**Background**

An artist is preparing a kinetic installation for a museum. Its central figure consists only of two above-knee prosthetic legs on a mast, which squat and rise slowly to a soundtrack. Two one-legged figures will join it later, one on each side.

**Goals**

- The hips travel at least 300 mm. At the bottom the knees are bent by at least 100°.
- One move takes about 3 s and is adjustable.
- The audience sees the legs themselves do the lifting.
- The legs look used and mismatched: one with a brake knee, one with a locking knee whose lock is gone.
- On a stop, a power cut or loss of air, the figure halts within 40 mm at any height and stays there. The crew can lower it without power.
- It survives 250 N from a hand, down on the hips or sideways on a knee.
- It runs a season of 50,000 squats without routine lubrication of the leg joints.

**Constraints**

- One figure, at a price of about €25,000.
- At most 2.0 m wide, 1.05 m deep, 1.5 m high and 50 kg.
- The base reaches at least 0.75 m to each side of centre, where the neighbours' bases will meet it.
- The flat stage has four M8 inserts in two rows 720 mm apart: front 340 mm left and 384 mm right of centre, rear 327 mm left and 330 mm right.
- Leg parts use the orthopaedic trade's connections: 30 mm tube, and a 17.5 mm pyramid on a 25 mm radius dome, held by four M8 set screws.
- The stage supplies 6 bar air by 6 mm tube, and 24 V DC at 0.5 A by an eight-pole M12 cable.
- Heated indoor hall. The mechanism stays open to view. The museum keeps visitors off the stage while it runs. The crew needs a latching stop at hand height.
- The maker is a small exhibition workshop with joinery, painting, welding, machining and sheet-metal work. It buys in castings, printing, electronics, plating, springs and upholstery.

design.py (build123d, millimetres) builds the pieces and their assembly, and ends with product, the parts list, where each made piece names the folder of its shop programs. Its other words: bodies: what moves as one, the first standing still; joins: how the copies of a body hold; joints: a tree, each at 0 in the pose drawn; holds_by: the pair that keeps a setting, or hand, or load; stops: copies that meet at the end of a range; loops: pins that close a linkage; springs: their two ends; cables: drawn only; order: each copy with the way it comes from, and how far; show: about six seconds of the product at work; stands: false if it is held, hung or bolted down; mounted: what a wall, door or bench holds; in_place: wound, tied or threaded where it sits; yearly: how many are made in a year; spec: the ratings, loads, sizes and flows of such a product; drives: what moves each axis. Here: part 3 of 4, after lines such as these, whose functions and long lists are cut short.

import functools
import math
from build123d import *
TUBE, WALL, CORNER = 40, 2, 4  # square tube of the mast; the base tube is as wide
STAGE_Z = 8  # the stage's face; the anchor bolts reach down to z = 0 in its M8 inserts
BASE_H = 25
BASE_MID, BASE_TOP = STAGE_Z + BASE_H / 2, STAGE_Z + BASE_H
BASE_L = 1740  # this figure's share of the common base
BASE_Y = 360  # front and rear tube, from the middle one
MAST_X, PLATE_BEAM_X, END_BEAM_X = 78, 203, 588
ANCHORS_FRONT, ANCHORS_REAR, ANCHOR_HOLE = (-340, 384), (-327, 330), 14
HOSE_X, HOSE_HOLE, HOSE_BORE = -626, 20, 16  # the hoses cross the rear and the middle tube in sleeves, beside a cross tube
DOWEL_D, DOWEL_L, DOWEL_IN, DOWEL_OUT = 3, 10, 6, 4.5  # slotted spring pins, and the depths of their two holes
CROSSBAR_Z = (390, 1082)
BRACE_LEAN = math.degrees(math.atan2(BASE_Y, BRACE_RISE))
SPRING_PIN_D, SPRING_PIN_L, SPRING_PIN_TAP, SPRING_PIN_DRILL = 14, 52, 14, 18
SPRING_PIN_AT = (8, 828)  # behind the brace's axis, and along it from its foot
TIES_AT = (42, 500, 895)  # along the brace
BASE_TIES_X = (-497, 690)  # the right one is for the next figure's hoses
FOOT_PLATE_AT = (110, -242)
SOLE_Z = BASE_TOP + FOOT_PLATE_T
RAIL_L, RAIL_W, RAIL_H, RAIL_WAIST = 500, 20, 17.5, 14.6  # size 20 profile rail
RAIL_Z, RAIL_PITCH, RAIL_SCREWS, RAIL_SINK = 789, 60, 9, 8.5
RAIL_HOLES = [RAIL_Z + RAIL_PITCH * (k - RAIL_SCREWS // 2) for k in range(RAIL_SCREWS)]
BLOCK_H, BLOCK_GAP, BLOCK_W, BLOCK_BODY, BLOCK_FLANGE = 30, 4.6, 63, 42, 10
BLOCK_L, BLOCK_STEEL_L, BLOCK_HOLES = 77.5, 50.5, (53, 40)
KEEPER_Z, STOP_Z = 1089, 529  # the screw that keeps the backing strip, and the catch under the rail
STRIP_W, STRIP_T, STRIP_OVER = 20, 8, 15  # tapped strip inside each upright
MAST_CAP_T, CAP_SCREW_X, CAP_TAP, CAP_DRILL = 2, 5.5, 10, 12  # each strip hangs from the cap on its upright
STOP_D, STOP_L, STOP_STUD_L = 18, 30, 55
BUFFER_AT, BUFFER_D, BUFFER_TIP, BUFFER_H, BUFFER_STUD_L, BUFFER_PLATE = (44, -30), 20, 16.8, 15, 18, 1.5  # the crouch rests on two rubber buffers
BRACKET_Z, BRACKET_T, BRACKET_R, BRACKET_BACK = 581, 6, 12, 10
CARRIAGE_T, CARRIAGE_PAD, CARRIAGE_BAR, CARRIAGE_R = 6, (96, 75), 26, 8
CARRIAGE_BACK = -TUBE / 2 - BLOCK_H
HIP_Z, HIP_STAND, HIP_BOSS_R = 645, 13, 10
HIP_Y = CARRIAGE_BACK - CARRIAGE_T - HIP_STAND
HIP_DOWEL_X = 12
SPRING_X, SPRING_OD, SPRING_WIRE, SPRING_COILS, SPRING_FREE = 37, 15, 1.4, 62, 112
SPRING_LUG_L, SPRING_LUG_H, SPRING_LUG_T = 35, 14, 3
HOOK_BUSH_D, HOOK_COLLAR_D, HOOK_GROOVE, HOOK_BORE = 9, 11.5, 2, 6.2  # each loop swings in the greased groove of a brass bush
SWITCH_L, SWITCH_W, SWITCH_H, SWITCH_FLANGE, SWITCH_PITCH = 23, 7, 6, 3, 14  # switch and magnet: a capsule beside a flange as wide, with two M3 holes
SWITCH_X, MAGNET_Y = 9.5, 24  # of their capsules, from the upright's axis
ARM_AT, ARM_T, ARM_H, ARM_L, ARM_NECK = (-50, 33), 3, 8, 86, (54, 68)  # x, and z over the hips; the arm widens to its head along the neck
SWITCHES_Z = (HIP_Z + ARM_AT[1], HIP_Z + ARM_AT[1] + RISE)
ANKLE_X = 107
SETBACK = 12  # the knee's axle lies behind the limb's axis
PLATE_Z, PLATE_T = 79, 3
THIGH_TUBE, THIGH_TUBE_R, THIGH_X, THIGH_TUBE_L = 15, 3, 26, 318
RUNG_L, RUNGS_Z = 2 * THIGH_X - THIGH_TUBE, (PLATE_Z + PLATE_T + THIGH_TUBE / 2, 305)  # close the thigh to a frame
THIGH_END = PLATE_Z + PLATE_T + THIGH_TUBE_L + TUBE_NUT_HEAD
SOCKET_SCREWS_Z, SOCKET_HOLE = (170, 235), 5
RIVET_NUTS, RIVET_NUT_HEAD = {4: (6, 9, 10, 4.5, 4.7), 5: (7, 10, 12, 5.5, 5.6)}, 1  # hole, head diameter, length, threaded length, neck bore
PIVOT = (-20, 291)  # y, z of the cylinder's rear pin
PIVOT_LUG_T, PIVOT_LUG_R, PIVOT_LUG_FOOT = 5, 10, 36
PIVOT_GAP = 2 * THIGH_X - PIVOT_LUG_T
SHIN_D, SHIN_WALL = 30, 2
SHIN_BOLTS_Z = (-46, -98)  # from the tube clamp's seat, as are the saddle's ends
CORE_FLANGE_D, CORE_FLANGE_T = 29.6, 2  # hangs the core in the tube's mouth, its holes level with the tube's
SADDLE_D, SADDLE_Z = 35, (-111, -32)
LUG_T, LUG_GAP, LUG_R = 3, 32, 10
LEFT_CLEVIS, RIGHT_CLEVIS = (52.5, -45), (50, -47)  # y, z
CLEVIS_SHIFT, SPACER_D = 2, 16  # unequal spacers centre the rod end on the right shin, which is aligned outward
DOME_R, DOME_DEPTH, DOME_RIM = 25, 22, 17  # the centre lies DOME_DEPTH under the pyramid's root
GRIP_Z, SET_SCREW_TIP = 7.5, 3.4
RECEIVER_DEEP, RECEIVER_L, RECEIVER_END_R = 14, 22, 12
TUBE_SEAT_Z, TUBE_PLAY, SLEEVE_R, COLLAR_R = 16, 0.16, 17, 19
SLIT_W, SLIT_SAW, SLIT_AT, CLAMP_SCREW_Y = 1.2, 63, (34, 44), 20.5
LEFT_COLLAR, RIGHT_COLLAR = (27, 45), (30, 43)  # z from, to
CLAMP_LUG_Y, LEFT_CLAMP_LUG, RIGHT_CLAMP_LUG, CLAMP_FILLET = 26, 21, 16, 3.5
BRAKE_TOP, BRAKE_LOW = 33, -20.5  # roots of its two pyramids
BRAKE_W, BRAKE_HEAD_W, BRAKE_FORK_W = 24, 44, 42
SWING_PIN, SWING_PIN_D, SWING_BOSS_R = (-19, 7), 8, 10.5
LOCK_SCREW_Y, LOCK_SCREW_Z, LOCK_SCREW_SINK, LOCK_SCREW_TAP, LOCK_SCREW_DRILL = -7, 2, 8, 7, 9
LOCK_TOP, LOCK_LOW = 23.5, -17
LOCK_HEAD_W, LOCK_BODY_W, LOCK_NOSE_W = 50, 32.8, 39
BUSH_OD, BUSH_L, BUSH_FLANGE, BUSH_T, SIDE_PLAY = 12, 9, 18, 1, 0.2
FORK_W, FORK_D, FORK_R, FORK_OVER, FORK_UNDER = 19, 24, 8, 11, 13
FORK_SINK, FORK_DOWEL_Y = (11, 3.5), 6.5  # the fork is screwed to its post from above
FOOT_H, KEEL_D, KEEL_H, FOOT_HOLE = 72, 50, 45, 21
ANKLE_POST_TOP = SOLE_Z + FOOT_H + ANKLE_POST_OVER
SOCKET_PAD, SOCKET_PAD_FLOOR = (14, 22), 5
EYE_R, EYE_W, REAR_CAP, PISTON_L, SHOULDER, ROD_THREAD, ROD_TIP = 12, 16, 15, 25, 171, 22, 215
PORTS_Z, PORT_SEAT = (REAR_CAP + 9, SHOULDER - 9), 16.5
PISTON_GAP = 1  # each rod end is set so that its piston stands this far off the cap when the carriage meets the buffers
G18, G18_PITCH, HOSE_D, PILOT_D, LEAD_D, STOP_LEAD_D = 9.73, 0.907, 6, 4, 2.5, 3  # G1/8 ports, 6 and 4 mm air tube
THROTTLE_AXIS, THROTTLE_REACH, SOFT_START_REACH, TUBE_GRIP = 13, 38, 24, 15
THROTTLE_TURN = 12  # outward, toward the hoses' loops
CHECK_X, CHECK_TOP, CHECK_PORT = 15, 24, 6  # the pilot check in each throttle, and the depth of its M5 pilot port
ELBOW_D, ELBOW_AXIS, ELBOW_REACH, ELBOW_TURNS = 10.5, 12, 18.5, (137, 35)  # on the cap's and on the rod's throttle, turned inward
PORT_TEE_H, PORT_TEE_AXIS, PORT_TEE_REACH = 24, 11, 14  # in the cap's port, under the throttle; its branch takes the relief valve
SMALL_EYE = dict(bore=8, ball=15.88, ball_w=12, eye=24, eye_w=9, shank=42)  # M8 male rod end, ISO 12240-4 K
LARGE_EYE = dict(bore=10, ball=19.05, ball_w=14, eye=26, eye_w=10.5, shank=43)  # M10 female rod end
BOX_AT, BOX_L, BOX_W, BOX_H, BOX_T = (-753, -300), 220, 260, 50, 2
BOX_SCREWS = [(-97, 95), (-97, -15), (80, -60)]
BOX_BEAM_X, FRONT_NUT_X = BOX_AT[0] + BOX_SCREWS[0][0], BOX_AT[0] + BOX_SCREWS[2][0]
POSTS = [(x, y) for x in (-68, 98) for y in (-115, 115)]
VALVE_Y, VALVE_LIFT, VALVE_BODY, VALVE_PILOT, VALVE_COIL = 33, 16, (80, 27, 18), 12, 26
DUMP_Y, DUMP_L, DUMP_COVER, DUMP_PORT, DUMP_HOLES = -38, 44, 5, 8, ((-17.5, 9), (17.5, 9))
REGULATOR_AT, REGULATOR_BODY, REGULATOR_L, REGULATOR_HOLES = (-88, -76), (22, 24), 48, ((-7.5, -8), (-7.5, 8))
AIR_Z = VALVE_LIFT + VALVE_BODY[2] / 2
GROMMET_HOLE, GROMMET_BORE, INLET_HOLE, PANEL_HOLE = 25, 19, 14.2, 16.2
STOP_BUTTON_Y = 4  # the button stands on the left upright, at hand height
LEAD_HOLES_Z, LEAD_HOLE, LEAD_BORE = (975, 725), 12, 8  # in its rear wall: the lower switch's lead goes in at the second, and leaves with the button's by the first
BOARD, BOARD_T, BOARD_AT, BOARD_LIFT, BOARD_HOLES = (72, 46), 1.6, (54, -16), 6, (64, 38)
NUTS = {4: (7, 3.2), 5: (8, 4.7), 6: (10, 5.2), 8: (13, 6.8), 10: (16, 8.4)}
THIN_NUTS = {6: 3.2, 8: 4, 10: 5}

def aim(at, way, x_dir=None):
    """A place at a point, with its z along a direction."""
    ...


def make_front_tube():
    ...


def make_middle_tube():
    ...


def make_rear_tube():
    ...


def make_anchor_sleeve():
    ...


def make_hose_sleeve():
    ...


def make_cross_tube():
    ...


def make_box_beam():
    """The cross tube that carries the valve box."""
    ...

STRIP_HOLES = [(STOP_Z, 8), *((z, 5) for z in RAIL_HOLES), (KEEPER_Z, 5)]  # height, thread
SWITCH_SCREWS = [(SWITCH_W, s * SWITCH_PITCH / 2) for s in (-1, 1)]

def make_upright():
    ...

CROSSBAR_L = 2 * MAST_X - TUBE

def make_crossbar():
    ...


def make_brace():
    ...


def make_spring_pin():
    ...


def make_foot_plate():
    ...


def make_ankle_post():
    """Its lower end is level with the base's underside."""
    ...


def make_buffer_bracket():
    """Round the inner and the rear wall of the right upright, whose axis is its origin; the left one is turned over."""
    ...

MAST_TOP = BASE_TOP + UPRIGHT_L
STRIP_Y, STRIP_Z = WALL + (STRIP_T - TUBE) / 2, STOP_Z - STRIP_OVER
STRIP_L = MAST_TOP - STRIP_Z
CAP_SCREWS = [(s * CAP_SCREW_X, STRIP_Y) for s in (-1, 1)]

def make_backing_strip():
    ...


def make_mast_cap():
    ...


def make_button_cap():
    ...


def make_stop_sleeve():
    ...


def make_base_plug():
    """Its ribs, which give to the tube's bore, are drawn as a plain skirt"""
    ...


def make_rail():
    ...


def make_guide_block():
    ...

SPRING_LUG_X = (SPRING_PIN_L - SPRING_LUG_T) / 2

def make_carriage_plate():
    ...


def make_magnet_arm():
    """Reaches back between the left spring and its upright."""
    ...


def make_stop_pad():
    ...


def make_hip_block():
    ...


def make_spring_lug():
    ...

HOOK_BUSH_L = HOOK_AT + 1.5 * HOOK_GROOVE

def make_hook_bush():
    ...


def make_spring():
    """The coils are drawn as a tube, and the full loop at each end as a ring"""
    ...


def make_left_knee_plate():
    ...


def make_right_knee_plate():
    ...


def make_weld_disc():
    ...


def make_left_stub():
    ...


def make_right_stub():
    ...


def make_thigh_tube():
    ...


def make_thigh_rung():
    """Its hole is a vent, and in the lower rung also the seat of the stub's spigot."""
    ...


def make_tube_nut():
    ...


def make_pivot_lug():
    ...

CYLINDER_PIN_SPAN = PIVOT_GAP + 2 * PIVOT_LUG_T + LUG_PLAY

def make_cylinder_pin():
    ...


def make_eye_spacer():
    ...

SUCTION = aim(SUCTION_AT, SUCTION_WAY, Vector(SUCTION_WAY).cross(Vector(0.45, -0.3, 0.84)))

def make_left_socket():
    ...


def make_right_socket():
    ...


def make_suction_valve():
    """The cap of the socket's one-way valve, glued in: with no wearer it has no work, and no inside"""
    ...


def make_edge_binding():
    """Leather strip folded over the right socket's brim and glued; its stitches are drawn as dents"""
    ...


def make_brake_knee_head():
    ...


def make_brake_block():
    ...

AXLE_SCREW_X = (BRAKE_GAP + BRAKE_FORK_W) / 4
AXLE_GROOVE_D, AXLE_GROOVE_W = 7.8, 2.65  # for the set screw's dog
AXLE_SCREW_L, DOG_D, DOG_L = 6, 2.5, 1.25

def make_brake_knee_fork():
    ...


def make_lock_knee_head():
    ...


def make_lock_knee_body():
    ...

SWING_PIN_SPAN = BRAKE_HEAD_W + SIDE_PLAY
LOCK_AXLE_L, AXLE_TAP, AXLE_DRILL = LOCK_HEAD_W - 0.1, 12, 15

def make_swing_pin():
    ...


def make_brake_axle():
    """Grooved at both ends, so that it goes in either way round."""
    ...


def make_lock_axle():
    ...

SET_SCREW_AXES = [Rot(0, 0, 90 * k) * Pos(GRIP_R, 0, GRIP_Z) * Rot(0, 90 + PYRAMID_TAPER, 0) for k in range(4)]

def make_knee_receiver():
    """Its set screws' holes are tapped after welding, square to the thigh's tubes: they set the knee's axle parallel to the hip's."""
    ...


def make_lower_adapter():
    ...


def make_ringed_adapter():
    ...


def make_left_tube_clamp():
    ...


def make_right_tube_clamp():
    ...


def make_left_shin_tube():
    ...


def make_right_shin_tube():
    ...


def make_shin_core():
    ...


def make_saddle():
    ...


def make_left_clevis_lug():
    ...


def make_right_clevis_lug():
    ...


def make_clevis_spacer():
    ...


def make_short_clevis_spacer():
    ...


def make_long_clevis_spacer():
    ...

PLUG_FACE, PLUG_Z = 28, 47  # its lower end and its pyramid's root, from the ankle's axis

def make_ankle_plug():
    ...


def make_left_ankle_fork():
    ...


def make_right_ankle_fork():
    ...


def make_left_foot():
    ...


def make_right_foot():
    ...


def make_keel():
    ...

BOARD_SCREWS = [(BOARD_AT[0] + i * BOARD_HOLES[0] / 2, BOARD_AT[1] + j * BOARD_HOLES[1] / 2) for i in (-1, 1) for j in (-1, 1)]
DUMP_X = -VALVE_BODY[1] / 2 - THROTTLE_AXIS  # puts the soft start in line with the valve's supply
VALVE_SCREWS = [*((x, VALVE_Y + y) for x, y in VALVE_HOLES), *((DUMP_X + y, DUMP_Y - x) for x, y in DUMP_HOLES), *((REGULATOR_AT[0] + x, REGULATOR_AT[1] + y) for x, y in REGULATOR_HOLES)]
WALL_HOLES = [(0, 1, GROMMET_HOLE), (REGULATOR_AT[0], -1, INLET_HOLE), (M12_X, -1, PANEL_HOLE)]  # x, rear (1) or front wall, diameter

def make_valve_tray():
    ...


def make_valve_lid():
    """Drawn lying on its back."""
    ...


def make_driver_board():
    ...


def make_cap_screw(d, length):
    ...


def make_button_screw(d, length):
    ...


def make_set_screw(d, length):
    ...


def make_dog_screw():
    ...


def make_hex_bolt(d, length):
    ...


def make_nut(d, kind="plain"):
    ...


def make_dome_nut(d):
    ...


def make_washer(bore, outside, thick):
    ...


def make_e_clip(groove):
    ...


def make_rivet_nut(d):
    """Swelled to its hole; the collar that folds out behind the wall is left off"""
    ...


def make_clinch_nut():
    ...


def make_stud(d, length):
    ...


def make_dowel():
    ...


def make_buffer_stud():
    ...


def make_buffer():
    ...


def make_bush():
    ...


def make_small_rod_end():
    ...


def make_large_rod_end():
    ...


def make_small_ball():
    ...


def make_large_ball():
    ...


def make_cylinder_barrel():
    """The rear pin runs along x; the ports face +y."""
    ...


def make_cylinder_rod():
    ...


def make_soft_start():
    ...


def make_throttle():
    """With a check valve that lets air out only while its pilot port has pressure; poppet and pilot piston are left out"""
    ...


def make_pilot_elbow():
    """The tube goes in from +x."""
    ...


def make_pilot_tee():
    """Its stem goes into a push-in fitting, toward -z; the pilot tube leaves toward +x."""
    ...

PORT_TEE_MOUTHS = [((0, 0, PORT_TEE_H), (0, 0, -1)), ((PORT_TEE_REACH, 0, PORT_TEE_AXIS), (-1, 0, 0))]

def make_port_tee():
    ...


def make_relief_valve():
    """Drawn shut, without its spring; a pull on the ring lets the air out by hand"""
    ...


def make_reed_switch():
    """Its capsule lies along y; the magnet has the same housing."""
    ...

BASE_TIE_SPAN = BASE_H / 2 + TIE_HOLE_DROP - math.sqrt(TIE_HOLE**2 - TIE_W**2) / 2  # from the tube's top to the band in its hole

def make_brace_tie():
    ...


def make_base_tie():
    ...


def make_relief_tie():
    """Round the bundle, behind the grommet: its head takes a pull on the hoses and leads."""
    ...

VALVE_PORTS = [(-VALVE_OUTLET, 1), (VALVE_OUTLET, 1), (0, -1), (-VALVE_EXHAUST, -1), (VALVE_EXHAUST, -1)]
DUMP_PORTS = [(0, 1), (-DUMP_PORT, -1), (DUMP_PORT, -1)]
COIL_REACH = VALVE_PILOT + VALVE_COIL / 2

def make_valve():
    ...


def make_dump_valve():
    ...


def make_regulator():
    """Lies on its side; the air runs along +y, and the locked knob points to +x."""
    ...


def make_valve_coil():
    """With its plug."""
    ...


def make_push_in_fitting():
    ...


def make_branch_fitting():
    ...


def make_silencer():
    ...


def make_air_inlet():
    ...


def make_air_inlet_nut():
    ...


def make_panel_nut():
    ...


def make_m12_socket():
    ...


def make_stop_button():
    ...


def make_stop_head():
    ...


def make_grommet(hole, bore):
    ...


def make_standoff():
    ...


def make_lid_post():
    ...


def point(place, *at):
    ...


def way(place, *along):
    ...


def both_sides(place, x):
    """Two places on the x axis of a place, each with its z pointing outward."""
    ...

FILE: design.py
class Leg:
    """One leg in the crouch, worked out from its lengths between hip and ankle."""

    def __init__(self, side, thigh_l, shin_l, ankle, top, low, clevis, shift):
        self.side, self.ankle, self.clevis, self.shift = side, ankle, clevis, shift
        self.stub_l = PLATE_Z - PLATE_T - top - RECEIVER_L
        self.tube_top = low - TUBE_SEAT_Z - CORE_FLANGE_T
        self.tube_l = shin_l - PLUG_Z - TUBE_SEAT_Z + self.tube_top
        self.fork_h = ankle[1] - ANKLE_POST_TOP
        dome = low + DOME_DEPTH
        align = Pos(0, 0, dome) * Rot(0, -side * math.degrees(math.atan2(shift, dome - clevis[1])), 0) * Pos(0, 0, -dome)
        end = point(align, 0, 0, -shin_l)
        self.x = side * ANKLE_X - end.X
        upper, lower = math.hypot(thigh_l, SETBACK), math.hypot(end.Z, SETBACK)
        self.links, span = (upper, lower), math.dist((HIP_Y, HIP_Z), ankle)
        lean = math.acos((lower**2 + span**2 - upper**2) / (2 * lower * span)) - math.atan2(HIP_Y - ankle[0], HIP_Z - ankle[1])
        self.knee = Vector(self.x, ankle[0] - lower * math.sin(lean), ankle[1] + lower * math.cos(lean))
        self.hip = Vector(self.x, HIP_Y, HIP_Z)
        slope = math.atan2(HIP_Y - self.knee.Y, HIP_Z - self.knee.Z) + math.asin(SETBACK / upper)
        self.thigh = Pos(self.knee) * Rot(-math.degrees(slope), 0, 0) * Pos(0, -SETBACK, 0)
        self.knee_low = Pos(self.knee) * Rot(math.degrees(lean + math.asin(SETBACK / lower)), 0, 0) * Pos(0, -SETBACK, 0)
        self.shin = self.knee_low * align
        self.foot = Pos(side * ANKLE_X, ankle[0], SOLE_Z)
        self.post = Pos(side * ANKLE_X, ankle[0], ANKLE_POST_TOP)
        self.fork = Pos(side * ANKLE_X, *ankle)
        self.seat = self.shin * Pos(0, 0, low - TUBE_SEAT_Z)
        self.hip_eyes = [self.thigh * Pos(x, 0, thigh_l) for x in (-THIGH_X, THIGH_X)]
        self.ankle_eye = self.shin * Pos(0, 0, -shin_l) * Rot(180, 0, 0)
        self.receiver = self.thigh * Pos(0, 0, top)
        self.low_pyramid = self.knee_low * Pos(0, 0, low) * Rot(180, 0, 0)
        self.clamp = self.shin * Pos(0, 0, low) * Rot(180, 0, 0) * Rot(0, 0, 90 + 90 * side)
        self.adapter = self.shin * Pos(0, 0, PLUG_Z - shin_l)
        self.bolt = self.shin * Pos(0, *clevis)
        self.ball = self.bolt * Pos(-side * shift, 0, 0)
        self.pivot = point(self.thigh, 0, *PIVOT)
        self.reach = (self.ball.position - self.pivot).length
        self.cylinder = aim(self.pivot, self.ball.position - self.pivot, (1, 0, 0))
        self.port_tee, rod_port = (self.cylinder * Pos(0, PORT_SEAT, z) * Rot(-90, 0, 0) * Rot(0, 0, 90) for z in PORTS_Z)
        self.relief = self.port_tee * Pos(PORT_TEE_REACH, 0, PORT_TEE_AXIS) * Rot(0, 90, 0)
        self.throttles = [port * Rot(0, 0, -side * THROTTLE_TURN) for port in (self.port_tee * Pos(0, 0, PORT_TEE_H), rod_port)]
        self.elbows = [place * Pos(CHECK_X, 0, CHECK_TOP) * Rot(0, 0, side * turn) for place, turn in zip(self.throttles, ELBOW_TURNS)]
        self.tees = [place * Pos(THROTTLE_REACH, 0, THROTTLE_AXIS) * Rot(0, 90, 0) * Rot(0, 0, turn) for place, turn in zip(self.throttles, (90 * side, 180))]

    def set_screws(self):
        """The tips of the twelve set screws, each run in until it bears on its pyramid."""
        tips = [self.receiver * axis for axis in SET_SCREW_AXES]
        for axis in SET_SCREW_AXES:
            screw = self.clamp * axis
            face = max((self.low_pyramid * a for a in SET_SCREW_AXES), key=lambda f: way(f, 0, 0, 1).dot(way(screw, 0, 0, 1)))
            cos = way(face, 0, 0, 1).dot(way(screw, 0, 0, 1))
            tips.append(screw * Pos(0, 0, ((face.position - screw.position).dot(way(face, 0, 0, 1)) + SET_SCREW_TIP * math.sqrt(max(1 - cos**2, 0))) / cos))
        return tips + [self.adapter * axis for axis in SET_SCREW_AXES]


LEFT = Leg(-1, thigh_l=444, shin_l=445, ankle=(-188, 131), top=BRAKE_TOP, low=BRAKE_LOW, clevis=LEFT_CLEVIS, shift=0)
RIGHT = Leg(1, thigh_l=433, shin_l=451, ankle=(-173, 136), top=LOCK_TOP, low=LOCK_LOW, clevis=RIGHT_CLEVIS, shift=CLEVIS_SHIFT)
LEGS = (LEFT, RIGHT)
FOOT_PLATE_HOLES = [-leg.side * (leg.ankle[0] - FOOT_PLATE_AT[1]) for leg in LEGS]
HIP_DOWELS_X = [leg.x + s * HIP_DOWEL_X for leg in LEGS for s in (-1, 1)]

ALONG_X = Location(Plane((0, 0, 0), x_dir=(0, 1, 0), z_dir=(1, 0, 0)))  # a section's x goes back, its y up
ALONG_Y = Location(Plane((0, 0, 0), x_dir=(-1, 0, 0), z_dir=(0, 1, 0)))
FORWARD = Rot(90, 0, 0)  # z toward the viewer
BACKWARD = Rot(-90, 0, 0)
BASE_TIE_RISE = (BASE_H - BASE_TIE_SPAN) / 2
BRACE = Pos(0, BASE_Y, BASE_TOP) * Rot(BRACE_LEAN, 0, 0)
SPRING_PIN = BRACE * Pos(0, *SPRING_PIN_AT)
SPRING_EYE = Vector(0, CARRIAGE_BACK + SPRING_LUG_L, HIP_Z)
SPRING_WAY = (SPRING_PIN.position - SPRING_EYE).normalized()
SPRING_HOOK = (HOOK_BUSH_D + SPRING_WIRE) / 2
SPRING_FOOT = SPRING_EYE - SPRING_WAY * SPRING_HOOK
SPRING_L = (SPRING_PIN.position - SPRING_FOOT).length + SPRING_HOOK
BOX = Pos(*BOX_AT, BASE_TOP + RIVET_NUT_HEAD + BOX_T)
VALVE = BOX * Pos(0, VALVE_Y, VALVE_LIFT)
DUMP = BOX * Pos(DUMP_X, DUMP_Y, VALVE_LIFT) * Rot(0, 0, -90)
PORTS, (DUMP_OUT, DUMP_IN, DUMP_EXHAUST) = ([valve * aim((x, s * VALVE_BODY[1] / 2, VALVE_BODY[2] / 2), (0, s, 0), (0, 0, 1)) for x, s in ports] for valve, ports in ((VALVE, VALVE_PORTS), (DUMP, DUMP_PORTS)))
SOFT_START = DUMP_OUT * Rot(0, 0, -90)
REGULATOR = BOX * Pos(*REGULATOR_AT, VALVE_LIFT)
REGULATOR_IN, REGULATOR_OUT = (REGULATOR * aim((0, s * (REGULATOR_L / 2 - 5), VALVE_BODY[2] / 2), (0, s, 0)) for s in (-1, 1))
GROMMET, INLET, M12 = (BOX * aim((x, s * BOX_W / 2, AIR_Z), (0, s, 0), (1, 0, 0)) for x, s, _ in WALL_HOLES)
COILS = [valve * Pos(s * (long / 2 + COIL_REACH), 0, VALVE_BODY[2] / 2) * Rot(0, 90 - 90 * s, 0) for valve, long, s in ((VALVE, VALVE_BODY[0], -1), (VALVE, VALVE_BODY[0], 1), (DUMP, DUMP_L, 1))]
COIL_GLANDS = [coil * Pos(VALVE_COIL / 2 + 4, VALVE_COIL + 2, 0) * Rot(0, 90, 0) for coil in COILS]
DRIVER = BOX * Pos(*BOARD_AT, BOARD_LIFT)
STOP_BUTTON = Pos(-MAST_X, STOP_BUTTON_Y, MAST_TOP + MAST_CAP_T)
LEAD_GROMMETS = [Pos(-MAST_X, TUBE / 2, z) * BACKWARD for z in LEAD_HOLES_Z]
SWITCHES = [aim((SWITCH_X - MAST_X, TUBE / 2, z), (0, 1, 0), (-1, 0, 0)) for z in SWITCHES_Z]
MAGNET = aim((ARM_AT[0] - ARM_T / 2, MAGNET_Y, SWITCHES_Z[0]), (-1, 0, 0), (0, 1, 0))
ANCHORS = [(x, -BASE_Y) for x in ANCHORS_FRONT] + [(x, BASE_Y) for x in ANCHORS_REAR]
CROSS_TUBES = [(s * x, TUBE / 2) for x in (MAST_X, END_BEAM_X) for s in (-1, 1)] + [(s * x, TUBE / 2 - BASE_Y) for x in (MAST_X, PLATE_BEAM_X, END_BEAM_X) for s in (-1, 1)]
SIDES = (-1, 1)

MAST_FACES = [Pos(s * MAST_X, -TUBE / 2, 0) for s in SIDES]
STOPS = [face * Pos(0, 0, STOP_Z) * FORWARD for face in MAST_FACES]
PAD_Z = HIP_Z - CARRIAGE_PAD[1] / 2
BUFFERS = [Pos(s * BUFFER_AT[0], BUFFER_AT[1], 0) for s in SIDES]
BLOCKS = [face * Pos(0, 0, HIP_Z) * FORWARD for face in MAST_FACES]
BLOCK_SCREWS = [(i * BLOCK_HOLES[0] / 2, j * BLOCK_HOLES[1] / 2) for i in SIDES for j in SIDES]
CLAMPS = [leg.clamp * Pos(lug / 2 - 1, CLAMP_SCREW_Y, sum(collar) / 2) * Rot(0, 90, 0) for leg, lug, collar in ((LEFT, LEFT_CLAMP_LUG, LEFT_COLLAR), (RIGHT, RIGHT_CLAMP_LUG, RIGHT_COLLAR))]
SADDLE_BOLTS = [leg.seat * Pos(0, 0, z) for leg in LEGS for z in SHIN_BOLTS_Z]
SADDLE_WASHER = 1  # under the left shin's lower nut
# Four set screws above each knee, four under it and four over the ankle; two on the right leg stand proud
SET_SCREW_L = [12] * 19 + [16] * 2 + [12] * 3
SET_SCREWS = [tip * Pos(0, 0, length) for tip, length in zip(LEFT.set_screws() + RIGHT.set_screws(), SET_SCREW_L)]
HOOK_BUSHES = [place for end in (SPRING_PIN, Pos(SPRING_EYE)) for place in both_sides(end, SPRING_PIN_L / 2)]
SOCKET_NUTS = [leg.thigh * Pos(s * THIGH_X, THIGH_TUBE / 2, z) * BACKWARD for leg in LEGS for s in SIDES for z in SOCKET_SCREWS_Z]
HIP_BOLT_X = THIGH_X + SMALL_EYE["ball_w"] / 2
LID = BOX * Pos(0, 0, BOX_H)


def outer(leg, place, x):
    """On a cross bolt of a leg: the side away from the mast's middle."""
    return both_sides(place, x)[leg.side > 0]


def inner(leg, place, x):
    return both_sides(place, x)[leg.side < 0]


if __name__ == "__main__":
    cross_tube, upright, crossbar, foot_plate, strip = make_cross_tube(), make_upright(), make_crossbar(), make_foot_plate(), make_backing_strip()
    rail, block, hip_block, spring_lug, spring = make_rail(), make_guide_block(), make_hip_block(), make_spring_lug(), make_spring()
    thigh_tube, tube_nut, pivot_lug, eye_spacer, bush = make_thigh_tube(), make_tube_nut(), make_pivot_lug(), make_eye_spacer(), make_bush()
    small_rod_end, small_ball, throttle, brace_tie = make_small_rod_end(), make_small_ball(), make_throttle(), make_brace_tie()
    assembly = Compound(children=[
        Pos(-BASE_L / 2, 0, BASE_MID) * ALONG_X * make_middle_tube(),  # Middle tube-1
        Pos(-BASE_L / 2, -BASE_Y, BASE_MID) * ALONG_X * make_front_tube(),  # Front tube-1
        Pos(-BASE_L / 2, BASE_Y, BASE_MID) * ALONG_X * make_rear_tube(),  # Rear tube-1
        *[Pos(x, y, BASE_MID) * ALONG_Y * cross_tube for x, y in CROSS_TUBES],  # Cross tube
        Pos(BOX_BEAM_X, TUBE / 2 - BASE_Y, BASE_MID) * ALONG_Y * make_box_beam(),  # Box beam-1
        *[Pos(s * MAST_X, 0, BASE_TOP) * upright for s in SIDES],  # Upright
        *[Pos(-CROSSBAR_L / 2, 0, z) * ALONG_X * crossbar for z in CROSSBAR_Z],  # Crossbar
        BRACE * make_brace(),  # Brace-1
        SPRING_PIN * Rot(0, 90, 0) * make_spring_pin(),  # Spring pin-1
        Pos(-FOOT_PLATE_AT[0], FOOT_PLATE_AT[1], SOLE_Z) * Rot(0, 180, 0) * foot_plate,  # Foot plate-1
        Pos(*FOOT_PLATE_AT, SOLE_Z) * Rot(180, 0, 0) * foot_plate,  # Foot plate-2
        *[leg.post * Rot(0, 0, 90) * make_ankle_post() for leg in LEGS],  # Ankle post
        *[Pos(s * MAST_X, 0, BRACKET_Z + BRACKET_T * (s < 0)) * Rot(0, 90 - 90 * s, 0) * make_buffer_bracket() for s in SIDES],  # Buffer bracket
        *[Pos(HOSE_X, y + TUBE / 2, BASE_MID) * FORWARD * make_hose_sleeve() for y in (0, BASE_Y)],  # Hose sleeve
        *[Pos(x, y, STAGE_Z) * make_anchor_sleeve() for x, y in ANCHORS],  # Anchor sleeve
        *[Pos(x, y, BASE_TOP) * make_washer(8.4, 24, 2) for x, y in ANCHORS],  # Anchor washer
        *[Pos(x, y, BASE_TOP + 2) * make_hex_bolt(8, 35) for x, y in ANCHORS],  # Anchor bolt
        *[place * Rot(0, 0, 90) * make_base_plug() for y in (-BASE_Y, 0, BASE_Y) for place in both_sides(Pos(0, y, BASE_MID), BASE_L / 2)],  # Base plug
        *[Pos(s * MAST_X, STRIP_Y, STRIP_Z) * strip for s in SIDES],  # Backing strip
        Pos(-MAST_X, 0, MAST_TOP) * make_button_cap(),  # Button cap-1
        Pos(MAST_X, 0, MAST_TOP) * make_mast_cap(),  # Mast cap-1
        *[Pos(s * MAST_X + x, y, MAST_TOP + MAST_CAP_T) * make_button_screw(4, 10) for s in SIDES for x, y in CAP_SCREWS],  # Mast cap screw
        *[place * make_grommet(LEAD_HOLE, LEAD_BORE) for place in LEAD_GROMMETS],  # Lead grommet
        *[place * make_reed_switch() for place in SWITCHES],  # Reed switch
        MAGNET * make_reed_switch(),  # Switch magnet-1
        *[place * Pos(*at, SWITCH_FLANGE) * make_cap_screw(3, 6) for place in (*SWITCHES, MAGNET) for at in SWITCH_SCREWS],  # Switch screw
        *[face * Pos(0, 0, KEEPER_Z) * FORWARD * make_button_screw(5, 10) for face in MAST_FACES],  # Keeper screw
        *[face * Pos(0, 0, RAIL_Z) * FORWARD * rail for face in MAST_FACES],  # Rail
        *[face * Pos(0, RAIL_SINK - RAIL_H, z) * FORWARD * make_cap_screw(5, 20) for face in MAST_FACES for z in RAIL_HOLES],  # Rail screw
        *[stop * Pos(0, 0, STOP_STUD_L - WALL - STRIP_T) * make_stud(8, STOP_STUD_L) for stop in STOPS],  # Stop stud
        *[stop * Pos(0, 0, z) * make_nut(8) for z in (0, NUTS[8][1] + STOP_L) for stop in STOPS],  # Stop nut
        *[stop * Pos(0, 0, NUTS[8][1]) * make_stop_sleeve() for stop in STOPS],  # Stop sleeve
        *[place * Pos(0, 0, PAD_Z - BUFFER_H) * Rot(180, 0, 0) * make_buffer() for place in BUFFERS],  # Buffer
        *[place * Pos(0, 0, PAD_Z - BUFFER_H) * Rot(180, 0, 0) * make_buffer_stud() for place in BUFFERS],  # Buffer stud
        *[place * Pos(0, 0, z) * make_nut(6, "thin") for z in (BRACKET_Z + BRACKET_T, BRACKET_Z - THIN_NUTS[6]) for place in BUFFERS],  # Buffer nut
        *[place * block for place in BLOCKS],  # Guide block
        Pos(0, CARRIAGE_BACK, HIP_Z) * FORWARD * make_carriage_plate(),  # Carriage plate-1
        *[place * Pos(*at, BLOCK_H + CARRIAGE_T) * make_button_screw(6, 12) for place in BLOCKS for at in BLOCK_SCREWS],  # Carriage screw
        *[Pos(leg.hip) * Rot(0, 90, 0) * hip_block for leg in LEGS],  # Hip block
        *[Pos(x, CARRIAGE_BACK - CARRIAGE_T + DOWEL_IN - DOWEL_L, HIP_Z) * FORWARD * make_dowel() for x in HIP_DOWELS_X],  # Hip dowel
        *[Pos(s * BUFFER_AT[0], CARRIAGE_BACK, PAD_Z) * make_stop_pad() for s in SIDES],  # Stop pad
        *[Pos(SPRING_EYE) * Pos(s * SPRING_LUG_X - SPRING_LUG_T / 2, 0, 0) * ALONG_X * spring_lug for s in SIDES],  # Spring lug
        Pos(ARM_AT[0] - ARM_T / 2, CARRIAGE_BACK, SWITCHES_Z[0]) * ALONG_X * make_magnet_arm(),  # Magnet arm-1
        *[Pos(s * SPRING_X, 0, 0) * aim(SPRING_FOOT, SPRING_WAY, SPRING_WAY.cross(Vector(1, 0, 0))) * spring for s in SIDES],  # Spring
        *[place * make_hook_bush() for place in HOOK_BUSHES],  # Hook bush
        *[place * Pos(0, 0, HOOK_BUSH_L) * make_hex_bolt(6, 25) for place in HOOK_BUSHES[:2]],  # Spring screw
        *[place * Pos(0, 0, HOOK_BUSH_L) * make_hex_bolt(6, 25) for place in HOOK_BUSHES[2:]],  # Hook screw
        *[place * Pos(0, 0, -SPRING_LUG_T) * Rot(180, 0, 0) * make_nut(6, "lock") for place in HOOK_BUSHES[2:]],  # Spring nut
        *[outer(leg, Pos(leg.hip), HIP_BOLT_X) * make_cap_screw(8, 75) for leg in LEGS],  # Hip bolt
        *[inner(leg, Pos(leg.hip), HIP_BOLT_X) * make_nut(8, "lock") for leg in LEGS],  # Hip nut
        *[eye * small_ball for leg in LEGS for eye in leg.hip_eyes],  # Hip ball
        *[eye * small_rod_end for leg in LEGS for eye in leg.hip_eyes],  # Hip rod end
        *[leg.thigh * Pos(s * THIGH_X, 0, THIGH_END) * make_nut(8, "thin") for leg in LEGS for s in SIDES],  # Hip jam nut
        *[leg.thigh * Pos(s * THIGH_X, 0, THIGH_END) * tube_nut for leg in LEGS for s in SIDES],  # Tube nut
        *[leg.thigh * Pos(s * THIGH_X, 0, PLATE_Z + PLATE_T) * thigh_tube for leg in LEGS for s in SIDES],  # Thigh tube
        *[leg.thigh * Pos(-RUNG_L / 2, 0, z) * ALONG_X * make_thigh_rung() for leg in LEGS for z in RUNGS_Z],  # Thigh rung
        *[place * make_rivet_nut(4) for place in SOCKET_NUTS],  # Socket nut
        LEFT.thigh * Pos(0, 0, PLATE_Z) * make_left_knee_plate(),  # Left knee plate-1
        RIGHT.thigh * Pos(0, 0, PLATE_Z) * make_right_knee_plate(),  # Right knee plate-1
        *[leg.thigh * Pos(0, 0, PLATE_Z - PLATE_T) * make_weld_disc() for leg in LEGS],  # Weld disc
        LEFT.receiver * Pos(0, 0, RECEIVER_L) * make_left_stub(),  # Left stub-1
        RIGHT.receiver * Pos(0, 0, RECEIVER_L) * make_right_stub(),  # Right stub-1
        *[leg.receiver * make_knee_receiver() for leg in LEGS],  # Knee receiver
        *[leg.thigh * Pos(x, *PIVOT) * ALONG_X * Rot(0, 0, 90) * pivot_lug for leg in LEGS for x in (-PIVOT_GAP / 2 - PIVOT_LUG_T, PIVOT_GAP / 2)],  # Pivot lug
        *[Pos(leg.pivot) * Rot(0, 90, 0) * make_cylinder_pin() for leg in LEGS],  # Cylinder pin
        *[place * make_e_clip(8) for leg in LEGS for place in both_sides(leg.thigh * Pos(0, *PIVOT) * Rot(90, 0, 0), CYLINDER_PIN_SPAN / 2)],  # Cylinder pin clip
        *[place * eye_spacer for leg in LEGS for place in both_sides(Pos(leg.pivot), (EYE_W + SIDE_PLAY) / 2)],  # Eye spacer
        *[leg.cylinder * make_cylinder_barrel() for leg in LEGS],  # Cylinder barrel
        *[leg.cylinder * Pos(0, 0, PISTON_GAP) * make_cylinder_rod() for leg in LEGS],  # Cylinder rod
        *[place * throttle for leg in LEGS for place in leg.throttles],  # Throttle
        *[leg.port_tee * make_port_tee() for leg in LEGS],  # Port tee
        *[leg.relief * make_relief_valve() for leg in LEGS],  # Relief valve
        *[place * make_pilot_elbow() for leg in LEGS for place in leg.elbows],  # Pilot elbow
        *[place * make_pilot_tee() for leg in LEGS for place in leg.tees],  # Pilot tee
        *[leg.cylinder * Pos(0, 0, leg.reach - LARGE_EYE["shank"] - THIN_NUTS[10]) * make_nut(10, "thin") for leg in LEGS],  # Rod nut
        *[leg.cylinder * Pos(0, 0, leg.reach) * make_large_rod_end() for leg in LEGS],  # Knee rod end
        *[leg.ball * make_large_ball() for leg in LEGS],  # Knee ball
        LEFT.thigh * make_left_socket(),  # Left socket-1
        RIGHT.thigh * make_right_socket(),  # Right socket-1
        LEFT.thigh * SUCTION * make_suction_valve(),  # Suction valve-1
        RIGHT.thigh * make_edge_binding(),  # Edge binding-1
        *[place * Pos(0, 0, RIVET_NUT_HEAD + SOCKET_PAD_FLOOR) * make_cap_screw(4, 16) for place in SOCKET_NUTS],  # Socket screw
        LEFT.thigh * make_brake_knee_head(),  # Brake knee head-1
        LEFT.thigh * make_brake_block(),  # Brake block-1
        LEFT.thigh * Pos(0, *SWING_PIN) * Rot(0, 90, 0) * make_swing_pin(),  # Swing pin-1
        *[place * make_e_clip(6) for place in both_sides(LEFT.thigh * Pos(0, *SWING_PIN), SWING_PIN_SPAN / 2)],  # Swing pin clip
        LEFT.thigh * Pos(0, LOCK_SCREW_Y, LOCK_SCREW_Z) * Rot(180, 0, 0) * make_cap_screw(4, 25),  # Brake block screw-1
        LEFT.knee_low * make_brake_knee_fork(),  # Brake knee fork-1
        Pos(LEFT.knee) * Rot(0, 90, 0) * make_brake_axle(),  # Brake axle-1
        LEFT.knee_low * Pos(AXLE_SCREW_X, SETBACK, AXLE_GROOVE_D / 2 + AXLE_SCREW_L) * make_dog_screw(),  # Axle set screw-1
        RIGHT.thigh * make_lock_knee_head(),  # Lock knee head-1
        RIGHT.knee_low * make_lock_knee_body(),  # Lock knee body-1
        Pos(RIGHT.knee) * Rot(0, 90, 0) * make_lock_axle(),  # Lock axle-1
        *[place * make_washer(5.3, 15, 1) for place in both_sides(Pos(RIGHT.knee), LOCK_HEAD_W / 2)],  # Axle washer
        outer(RIGHT, Pos(RIGHT.knee), LOCK_HEAD_W / 2 + 1) * make_cap_screw(5, 10),  # Axle screw-1
        inner(RIGHT, Pos(RIGHT.knee), LOCK_HEAD_W / 2 + 6) * make_stud(5, 16),  # Axle stud-1
        inner(RIGHT, Pos(RIGHT.knee), LOCK_HEAD_W / 2 + 1) * make_dome_nut(5),  # Axle nut-1
        *[place * bush for leg, wide in ((LEFT, BRAKE_W), (RIGHT, LOCK_BODY_W)) for place in both_sides(Pos(leg.knee), wide / 2)],  # Knee bush
        *[place * make_set_screw(8, 12) for place, length in zip(SET_SCREWS, SET_SCREW_L) if length == 12],  # Set screw
        *[place * make_set_screw(8, 16) for place, length in zip(SET_SCREWS, SET_SCREW_L) if length == 16],  # Long set screw
        LEFT.clamp * make_left_tube_clamp(),  # Left tube clamp-1
        RIGHT.clamp * make_right_tube_clamp(),  # Right tube clamp-1
        CLAMPS[0] * make_cap_screw(5, 20),  # Left clamp screw-1
        CLAMPS[1] * make_cap_screw(5, 16),  # Right clamp screw-1
        LEFT.shin * Pos(0, 0, LEFT.tube_top) * make_left_shin_tube(),  # Left shin tube-1

        RIGHT.shin * Pos(0, 0, RIGHT.tube_top) * make_right_shin_tube(),  # Right shin tube-1
        *[leg.seat * make_shin_core() for leg in LEGS],  # Shin core
        *[leg.seat * make_saddle() for leg in LEGS],  # Saddle
        *[place * Pos(0, SADDLE_D / 2, 0) * BACKWARD * make_hex_bolt(5, 40) for place in SADDLE_BOLTS],  # Saddle bolt
        SADDLE_BOLTS[1] * Pos(0, -SHIN_D / 2, 0) * FORWARD * make_washer(5.3, 15, SADDLE_WASHER),  # Saddle washer-1
        *[place * Pos(0, -SHIN_D / 2 - SADDLE_WASHER * (k == 1), 0) * FORWARD * make_nut(5) for k, place in enumerate(SADDLE_BOLTS)],  # Saddle nut
        *[LEFT.shin * Pos(x, 0, 0) * ALONG_X * make_left_clevis_lug() for x in (-LUG_GAP / 2 - LUG_T, LUG_GAP / 2)],  # Left clevis lug
        *[RIGHT.shin * Pos(x, 0, 0) * ALONG_X * make_right_clevis_lug() for x in (-LUG_GAP / 2 - LUG_T, LUG_GAP / 2)],  # Right clevis lug
        *[place * make_clevis_spacer() for place in both_sides(LEFT.ball, LARGE_EYE["ball_w"] / 2)],  # Clevis spacer
        inner(RIGHT, RIGHT.ball, LARGE_EYE["ball_w"] / 2) * make_short_clevis_spacer(),  # Short clevis spacer-1
        outer(RIGHT, RIGHT.ball, LARGE_EYE["ball_w"] / 2) * make_long_clevis_spacer(),  # Long clevis spacer-1
        *[outer(leg, leg.bolt, LUG_GAP / 2 + LUG_T) * make_cap_screw(10, 50) for leg in LEGS],  # Clevis bolt
        *[inner(leg, leg.bolt, LUG_GAP / 2 + LUG_T) * make_nut(10, "lock") for leg in LEGS],  # Clevis nut
        LEFT.adapter * make_lower_adapter(),  # Lower adapter-1
        RIGHT.adapter * make_ringed_adapter(),  # Ringed adapter-1
        *[leg.adapter * make_ankle_plug() for leg in LEGS],  # Ankle plug
        *[leg.ankle_eye * Pos(0, 0, -PLUG_FACE) * make_nut(8, "thin") for leg in LEGS],  # Ankle jam nut
        *[leg.ankle_eye * small_rod_end for leg in LEGS],  # Ankle rod end
        *[leg.fork * small_ball for leg in LEGS],  # Ankle ball
        *[outer(leg, leg.fork, FORK_W / 2) * make_cap_screw(8, 25) for leg in LEGS],  # Ankle bolt
        *[inner(leg, leg.fork, FORK_W / 2) * make_dome_nut(8) for leg in LEGS],  # Ankle nut
        LEFT.fork * make_left_ankle_fork(),  # Left ankle fork-1
        RIGHT.fork * make_right_ankle_fork(),  # Right ankle fork-1
        LEFT.foot * make_left_foot(),  # Left foot-1
        RIGHT.foot * make_right_foot(),  # Right foot-1
        *[leg.foot * Pos(0, 0, FOOT_H - KEEL_H) * make_keel() for leg in LEGS],  # Keel
        *[leg.post * Pos(0, FORK_DOWEL_Y, DOWEL_L - DOWEL_IN) * make_dowel() for leg in LEGS],  # Fork dowel
        *[leg.fork * Pos(0, 0, -FORK_UNDER - FORK_SINK[1]) * make_button_screw(6, 20) for leg in LEGS],  # Foot bolt
        *[BRACE * Pos(0, 0, along) * brace_tie for along in TIES_AT],  # Brace tie
        *[Pos(x, BASE_Y, BASE_MID + BASE_TIE_RISE) * Rot(0, -90, 0) * make_base_tie() for x in BASE_TIES_X],  # Base tie
        BOX * make_valve_tray(),  # Valve tray-1
        *[BOX * Pos(*at, -BOX_T - RIVET_NUT_HEAD) * make_rivet_nut(5) for at in BOX_SCREWS],  # Rivet nut
        *[BOX * Pos(*at) * make_button_screw(5, 16) for at in BOX_SCREWS],  # Tray screw
        *[BOX * Pos(*at, -BOX_T) * make_standoff() for at in VALVE_SCREWS],  # Valve spacer
        VALVE * make_valve(),  # Valve-1
        *[place * make_valve_coil() for place in COILS[:2]],  # Valve coil
        DUMP * make_dump_valve(),  # Dump valve-1
        COILS[2] * make_valve_coil(),  # Dump coil-1
        SOFT_START * make_soft_start(),  # Soft start-1
        REGULATOR * make_regulator(),  # Regulator-1
        *[BOX * Pos(*at, VALVE_LIFT + VALVE_BODY[2]) * make_cap_screw(3, 25) for at in VALVE_SCREWS],  # Valve screw
        *[place * make_branch_fitting() for place in PORTS[:2]],  # Branch fitting
        *[place * make_push_in_fitting() for place in (PORTS[2], DUMP_IN)],  # Supply fitting
        *[place * make_silencer() for place in (*PORTS[3:], DUMP_EXHAUST)],  # Silencer
        INLET * make_air_inlet(),  # Air inlet-1
        INLET * make_air_inlet_nut(),  # Air inlet nut-1
        M12 * make_m12_socket(),  # Control socket-1
        M12 * make_panel_nut(),  # Control socket nut-1
        GROMMET * make_grommet(GROMMET_HOLE, GROMMET_BORE),  # Grommet-1
        GROMMET * Pos(0, 0, -BOX_T - 2) * make_relief_tie(),  # Relief tie-1
        *[BOX * Pos(*at) * make_washer(3.2, 6, BOARD_LIFT) for at in BOARD_SCREWS],  # Board spacer
        DRIVER * make_driver_board(),  # Driver board-1
        *[BOX * Pos(*at, BOARD_LIFT + BOARD_T) * make_cap_screw(3, 12) for at in BOARD_SCREWS],  # Board screw
        *[BOX * Pos(*at) * make_lid_post() for at in POSTS],  # Lid post
        *[BOX * Pos(*at, -BOX_T) * Rot(180, 0, 0) * make_clinch_nut() for at in BOARD_SCREWS],  # Tray nut
        *[BOX * Pos(*at, -BOX_T) * Rot(180, 0, 0) * make_nut(4) for at in POSTS],  # Post nut
        LID * Rot(180, 0, 0) * make_valve_lid(),  # Valve lid-1
        *[LID * Pos(*at, BOX_T) * make_button_screw(4, 8) for at in POSTS],  # Lid screw
        STOP_BUTTON * make_stop_button(),  # Stop button-1
        STOP_BUTTON * make_stop_head(),  # Stop button head-1
        STOP_BUTTON * make_panel_nut(),  # Stop button nut-1
    ])


# ================================================================ product
def xyz(vector):
    return [round(v, 4) + 0.0 for v in Vector(vector)]


def copies(name, count, first=1):
    return [f"{name}-{n}" for n in range(first, first + count)]


def made(folder, material, finish, **more):
    return {"folder": folder, "material": material, "finish": finish, **more}


def bought(name, material, finish, grams, *threads, **more):
    return {"bought": name, "material": material, "finish": finish, "grams": grams, **({"threads": list(threads)} if threads else {}), **more}


def thread(male, d, pitch, start, end):
    return {"male": male, "d": d, "pitch": pitch, "from": xyz(start), "to": xyz(end)}


def tapped(d, *holes):
    """The coarse threads that a made piece has, each from a point to a point."""
    return [thread(False, d, {3: 0.5, 4: 0.7, 5: 0.8, 6: 1, 8: 1.25, 10: 1.5}[d], *hole) for hole in holes]


STEEL, ALLOY, SHAFT, GREY = "mild steel S235", "aluminium 7075-T6", "alloy steel 42CrMo4", "#aba7a6 paint"
GUIDE = "linear guide HGR20 x 500 with flanged ball block HGW20CC, 17.8 kN"
ROD_END_8, ROD_END_10 = "rod end SA8T/K, M8 male, PTFE lined, 10 kN", "rod end SI10T/K, M10 x 1.25 female, PTFE lined, 14 kN"
CYLINDER = "round air cylinder MA 32 x 80, rear eye, magnetic piston, elastic end cushions, 480 N at 6 bar, 10 bar at most"
AIR_VALVE = "pneumatic solenoid valve 5/3, G1/8, 24 V DC 3 W, exhaust middle"
DUMP_VALVE = "pneumatic solenoid valve 3/2, G1/8, 24 V DC 3 W, closed at rest"
BUFFER = "rubber foot with stud 20 x 15, M6 x 18, 17 kg"
E_STOP = "latching emergency stop button for a 16 mm hole, 2 NC, 30 V 3 A"
CONNECTOR = "keyed M12 panel socket, A-coded, 8 poles, with leads, 30 V 2 A"
BULKHEAD = "push-in bulkhead union M14 x 1, 6 mm tube, 10 bar"
G18_STUD = thread(True, G18, G18_PITCH, (0, 0, 0), (0, 0, -6))
ROD_END_STUD = thread(True, 8, 1.25, (0, 0, -SMALL_EYE["shank"]), (0, 0, 25 - SMALL_EYE["shank"]))
PANEL_NUT = ((0, 0, -BOX_T - 4), (0, 0, -BOX_T))


def port_threads(ports):
    return [thread(False, G18, G18_PITCH, *((x, s * (VALVE_BODY[1] / 2 - deep), VALVE_BODY[2] / 2) for deep in (0, 8))) for x, s in ports]


PIECES = {
    "Middle tube": made("middle_tube", STEEL, GREY),
    "Front tube": made("front_tube", STEEL, GREY),
    "Rear tube": made("rear_tube", STEEL, GREY),
    "Cross tube": made("cross_tube", STEEL, GREY),
    "Box beam": made("box_beam", STEEL, GREY),
    "Anchor sleeve": made("anchor_sleeve", STEEL, GREY),
    "Hose sleeve": made("hose_sleeve", STEEL, GREY),
    "Upright": made("upright", STEEL, GREY),
    "Crossbar": made("crossbar", STEEL, GREY),
    "Brace": made("brace", STEEL, GREY),
    "Spring pin": made("spring_pin", STEEL, GREY, threads=tapped(6, *(((0, 0, s * SPRING_PIN_L / 2), (0, 0, s * (SPRING_PIN_L / 2 - SPRING_PIN_TAP))) for s in SIDES))),
    "Foot plate": made("foot_plate", STEEL, GREY),
    "Ankle post": made("ankle_post", STEEL, GREY),
    "Buffer bracket": made("buffer_bracket", STEEL, GREY),
    "Backing strip": made("backing_strip", STEEL, "blackened steel", threads=[
        *(t for z, d in STRIP_HOLES for t in tapped(d, [(0, s * STRIP_T / 2, z - STRIP_Z) for s in SIDES])),
        *tapped(4, *(((x, 0, STRIP_L), (x, 0, STRIP_L - CAP_TAP)) for x, _ in CAP_SCREWS)),
    ]),
    "Mast cap": made("mast_cap", STEEL, GREY),
    "Button cap": made("button_cap", STEEL, GREY),
    "Stop sleeve": made("stop_sleeve", STEEL, GREY),
    "Carriage plate": made("carriage_plate", "structural steel S355", GREY),
    "Hip block": made("hip_block", STEEL, GREY),
    "Stop pad": made("stop_pad", STEEL, GREY),
    "Hook bush": made("hook_bush", "brass C360", "brass"),
    "Spring lug": made("spring_lug", STEEL, GREY),
    "Spring": made("spring", "spring steel", "zinc steel"),
    "Tube nut": made("tube_nut", STEEL, GREY),
    "Thigh tube": made("thigh_tube", STEEL, GREY),
    "Thigh rung": made("thigh_rung", STEEL, GREY),
    "Left knee plate": made("left_knee_plate", STEEL, GREY),
    "Right knee plate": made("right_knee_plate", STEEL, GREY),
    "Weld disc": made("weld_disc", STEEL, GREY),
    "Left stub": made("left_stub", STEEL, GREY),
    "Right stub": made("right_stub", STEEL, GREY),
    "Knee receiver": made("knee_receiver", STEEL, GREY),
    "Pivot lug": made("pivot_lug", STEEL, GREY),
    "Cylinder pin": made("cylinder_pin", SHAFT, "nickel"),
    "Eye spacer": made("eye_spacer", "acetal (POM)", "black plastic"),
    "Left socket": made("left_socket", "PA12", "#e2ab7c paint"),
    "Right socket": made("right_socket", "PA12", "#dc9f84 paint"),
    "Suction valve": made("suction_valve", "PA12", "#e0a482 paint"),
    "Brake knee head": made("brake_knee_head", ALLOY, GREY),
    "Brake block": made("brake_block", ALLOY, GREY),
    "Brake knee fork": made("brake_knee_fork", ALLOY, GREY),
    "Swing pin": made("swing_pin", SHAFT, "nickel"),
    "Brake axle": made("brake_axle", SHAFT, "nickel"),
    "Lock knee head": made("lock_knee_head", ALLOY, GREY),
    "Lock knee body": made("lock_knee_body", ALLOY, GREY),
    "Lock axle": made("lock_axle", SHAFT, "nickel", threads=tapped(5, *(((0, 0, s * LOCK_AXLE_L / 2), (0, 0, s * (LOCK_AXLE_L / 2 - AXLE_TAP))) for s in SIDES))),
    "Left tube clamp": made("left_tube_clamp", STEEL, GREY),
    "Right tube clamp": made("right_tube_clamp", STEEL, GREY),
    "Left shin tube": made("left_shin_tube", "aluminium 6061-T6", GREY),
    "Right shin tube": made("right_shin_tube", "aluminium 6061-T6", GREY),
    "Shin core": made("shin_core", "aluminium 6061-T6", "aluminium"),
    "Saddle": made("saddle", STEEL, GREY),
    "Left clevis lug": made("left_clevis_lug", STEEL, GREY),
    "Right clevis lug": made("right_clevis_lug", STEEL, GREY),
    "Clevis spacer": made("clevis_spacer", STEEL, "zinc steel"),
    "Short clevis spacer": made("short_clevis_spacer", STEEL, "zinc steel"),
    "Long clevis spacer": made("long_clevis_spacer", STEEL, "zinc steel"),
    "Lower adapter": made("lower_adapter", STEEL, GREY),
    "Ringed adapter": made("ringed_adapter", STEEL, GREY),
    "Ankle plug": made("ankle_plug", STEEL, GREY),
    "Left ankle fork": made("left_ankle_fork", STEEL, GREY),
    "Right ankle fork": made("right_ankle_fork", STEEL, GREY),
    "Left foot": made("left_foot", "PA12", "#bf8248 paint"),
    "Right foot": made("right_foot", "PA12", "#c07c36 paint"),
    "Keel": made("keel", "beech", "beech"),
    "Valve tray": made("valve_tray", "steel DC01", GREY),
    "Valve lid": made("valve_lid", "steel DC01", GREY),
    "Driver board": made("driver_board", "FR4", "green plastic"),
    "Magnet arm": made("magnet_arm", STEEL, GREY),
    "Rail": bought(GUIDE, "bearing steel", "ground steel", 1105),
    "Guide block": bought(GUIDE, "bearing steel", "ground steel", 400, *tapped(6, *(((*at, BLOCK_H), (*at, BLOCK_H - BLOCK_FLANGE)) for at in BLOCK_SCREWS))),
    "Hip rod end": bought(ROD_END_8, "zinc steel", "zinc steel", 21.7, ROD_END_STUD),
    "Hip ball": bought(ROD_END_8, "bearing steel", "chrome", 10.3),
    "Ankle rod end": bought(ROD_END_8, "zinc steel", "zinc steel", 21.7, ROD_END_STUD),
    "Ankle ball": bought(ROD_END_8, "bearing steel", "chrome", 10.3),
    "Knee rod end": bought(ROD_END_10, "zinc steel", "zinc steel", 55.1, thread(False, 10, 1.25, (0, 0, -LARGE_EYE["shank"]), (0, 0, 20 - LARGE_EYE["shank"]))),
    "Knee ball": bought(ROD_END_10, "bearing steel", "chrome", 16.9),
    "Knee bush": bought("flanged composite bush 10 x 12 x 9, flange 18", "mild steel strip with sintered bronze and PTFE lining", "tin-plated steel", 3.39),
    "Cylinder barrel": bought(CYLINDER, "stainless steel 304 and aluminium", "aluminium", 290, *(thread(False, G18, G18_PITCH, (0, PORT_SEAT, z), (0, PORT_SEAT - 8, z)) for z in PORTS_Z)),
    "Cylinder rod": bought(CYLINDER, "stainless steel", "chrome", 170, thread(True, 10, 1.25, (0, 0, ROD_TIP - ROD_THREAD), (0, 0, ROD_TIP))),
    "Throttle": bought("meter-out flow control with pilot-operated check valve G1/8, 6 mm tube, M5 pilot port, 10 bar", "brass and PBT", "black plastic", 32, G18_STUD, *tapped(5, ((CHECK_X, 0, CHECK_TOP), (CHECK_X, 0, CHECK_TOP - CHECK_PORT)))),
    "Port tee": bought("swivelling street tee G1/8, male run, 16 bar", "brass", "nickel", 26, G18_STUD, *(thread(False, G18, G18_PITCH, at, Vector(at) + Vector(inward) * 8) for at, inward in PORT_TEE_MOUTHS)),
    "Relief valve": bought("air safety valve G1/8 with pull ring, opens at 9 bar, 400 l/min at 10 bar", "brass", "brass", 22, G18_STUD),
    "Pilot elbow": bought("push-in elbow M5, 4 mm tube, swivelling, 10 bar", "brass and PBT", "black plastic", 5.2, thread(True, 5, 0.8, (0, 0, 0), (0, 0, -4))),
    "Pilot tee": bought("plug-in run tee, 6 mm stem and tube, 4 mm branch, 10 bar", "PBT", "black plastic", 6),
    "Reed switch": bought("flange-mount reed switch 23 x 14 x 6, 24 V 100 mA, with lead", "PA6", "black plastic", 10),
    "Switch magnet": bought("flange-mount actuator magnet 23 x 14 x 6, for a gap of 10 mm on steel", "PA6 and neodymium", "black plastic", 4),
    "Edge binding": bought("leather binding strip 25 x 2", "leather", "#c99a55 leather", 22),
    "Buffer": bought(BUFFER, "rubber", "black rubber", 4.32),
    "Buffer stud": bought(BUFFER, "zinc steel", "zinc steel", 6.35, thread(True, 6, 1, (0, 0, 0), (0, 0, BUFFER_STUD_L))),
    "Axle set screw": bought("dog point set screw ISO 4028 M4 x 6", "zinc steel", "zinc steel", 0.4, thread(True, 4, 0.7, (0, 0, 0), (0, 0, DOG_L - AXLE_SCREW_L))),
    **{name: bought("slotted spring pin ISO 8752 3 x 10, heavy duty, 6.32 kN", "spring steel", "oiled spring steel", 0.326, flexible=True) for name in ("Hip dowel", "Fork dowel")},
    "Base plug": bought("ribbed end plug for flat tube 40 x 25 x 1-2.5", "polyethylene", "grey plastic", 6),
    "Brace tie": bought("nylon cable tie, 250 long, 4.8 wide", "pa66", "natural white nylon", 1.75),
    "Base tie": bought("nylon cable tie, 200 long, 4.8 wide", "pa66", "natural white nylon", 1.4),
    "Relief tie": bought("nylon cable tie, 200 long, 4.8 wide", "pa66", "natural white nylon", 1.4),
    "Valve": bought(AIR_VALVE, "aluminium", "aluminium", 110, *port_threads(VALVE_PORTS)),
    "Valve coil": bought(AIR_VALVE, "copper and PA6", "black plastic", 55),
    "Dump valve": bought(DUMP_VALVE, "aluminium", "aluminium", 51, *port_threads(DUMP_PORTS)),
    "Dump coil": bought(DUMP_VALVE, "copper and PA6", "black plastic", 55),
    "Soft start": bought("soft-start banjo fitting G1/8, 6 mm tube, free return flow, 10 bar", "brass and PBT", "nickel", 30, G18_STUD),
    "Regulator": bought("in-line air pressure regulator, relieving, 6 mm tube, 1 to 8 bar, locked at 3.5 bar", "brass and PBT", "black plastic", 35),
    "Branch fitting": bought("push-in Y fitting G1/8, 2 x 6 mm tube, 10 bar", "brass and PBT", "black plastic", 16, G18_STUD),
    "Supply fitting": bought("push-in pneumatic fitting G1/8, 6 mm tube, straight, 10 bar", "brass", "nickel", 9, G18_STUD),
    "Silencer": bought("exhaust silencer G1/8, sintered bronze", "sintered bronze", "brass", 7, G18_STUD),
    "Air inlet": bought(BULKHEAD, "brass", "nickel", 22, thread(True, 14, 1, (0, 0, 0), (0, 0, -16))),
    "Air inlet nut": bought(BULKHEAD, "brass", "nickel", 3, thread(False, 14, 1, *PANEL_NUT)),
    "Control socket": bought(CONNECTOR, "brass, nickel plated", "nickel", 21, thread(True, 16, 1.5, (0, 0, 0), (0, 0, -15))),
    "Control socket nut": bought(CONNECTOR, "brass, nickel plated", "nickel", 2.8, thread(False, 16, 1.5, *PANEL_NUT)),
    "Stop button": bought(E_STOP, "pa6", "yellow plastic", 10, thread(True, 16, 1, (0, 0, 0), (0, 0, -10))),
    "Stop button head": bought(E_STOP, "pa6", "red plastic", 6),
    "Stop button nut": bought(E_STOP, "pa6", "grey plastic", 1.5, thread(False, 16, 1, *PANEL_NUT)),
    "Grommet": bought("rubber grommet for a 25 mm hole, 25 x 19, 2 mm panel", "rubber", "black rubber", 3, flexible=True),
    "Lead grommet": bought("rubber grommet for a 12 mm hole, 12 x 8, 2 mm panel", "rubber", "black rubber", 0.9, flexible=True),
    "Lid post": bought("male-female hexagon standoff M4 x 50 + 8, 7 across flats, brass", "brass", "brass", 17, thread(True, 4, 0.7, (0, 0, 0), (0, 0, -8)), *tapped(4, ((0, 0, BOX_H), (0, 0, BOX_H - 10)))),
    **{name: bought(f"blind rivet nut M{d}, flat head, sheet 0.5-3, steel", "zinc steel", "zinc steel", grams, *tapped(d, ((0, 0, RIVET_NUTS[d][3] - RIVET_NUTS[d][2]), (0, 0, -RIVET_NUTS[d][2]))))
       for name, d, grams in (("Socket nut", 4, 1.38), ("Rivet nut", 5, 1.96))},
    "Board spacer": bought("aluminium round spacer M3 x 6, plain, outside 6", "aluminium", "plain aluminium", 0.33),
    "Anchor washer": bought("large or penny washer ISO7093 M8, 24 x 2, zinc steel", "mild steel", "zinc steel", 6.2),
    "Axle washer": bought("large or penny washer ISO7093 M5, 15 x 1, zinc steel", "mild steel", GREY, 1.2),
    "Saddle washer": bought("large or penny washer ISO7093 M5, 15 x 1, zinc steel", "mild steel", GREY, 1.2),
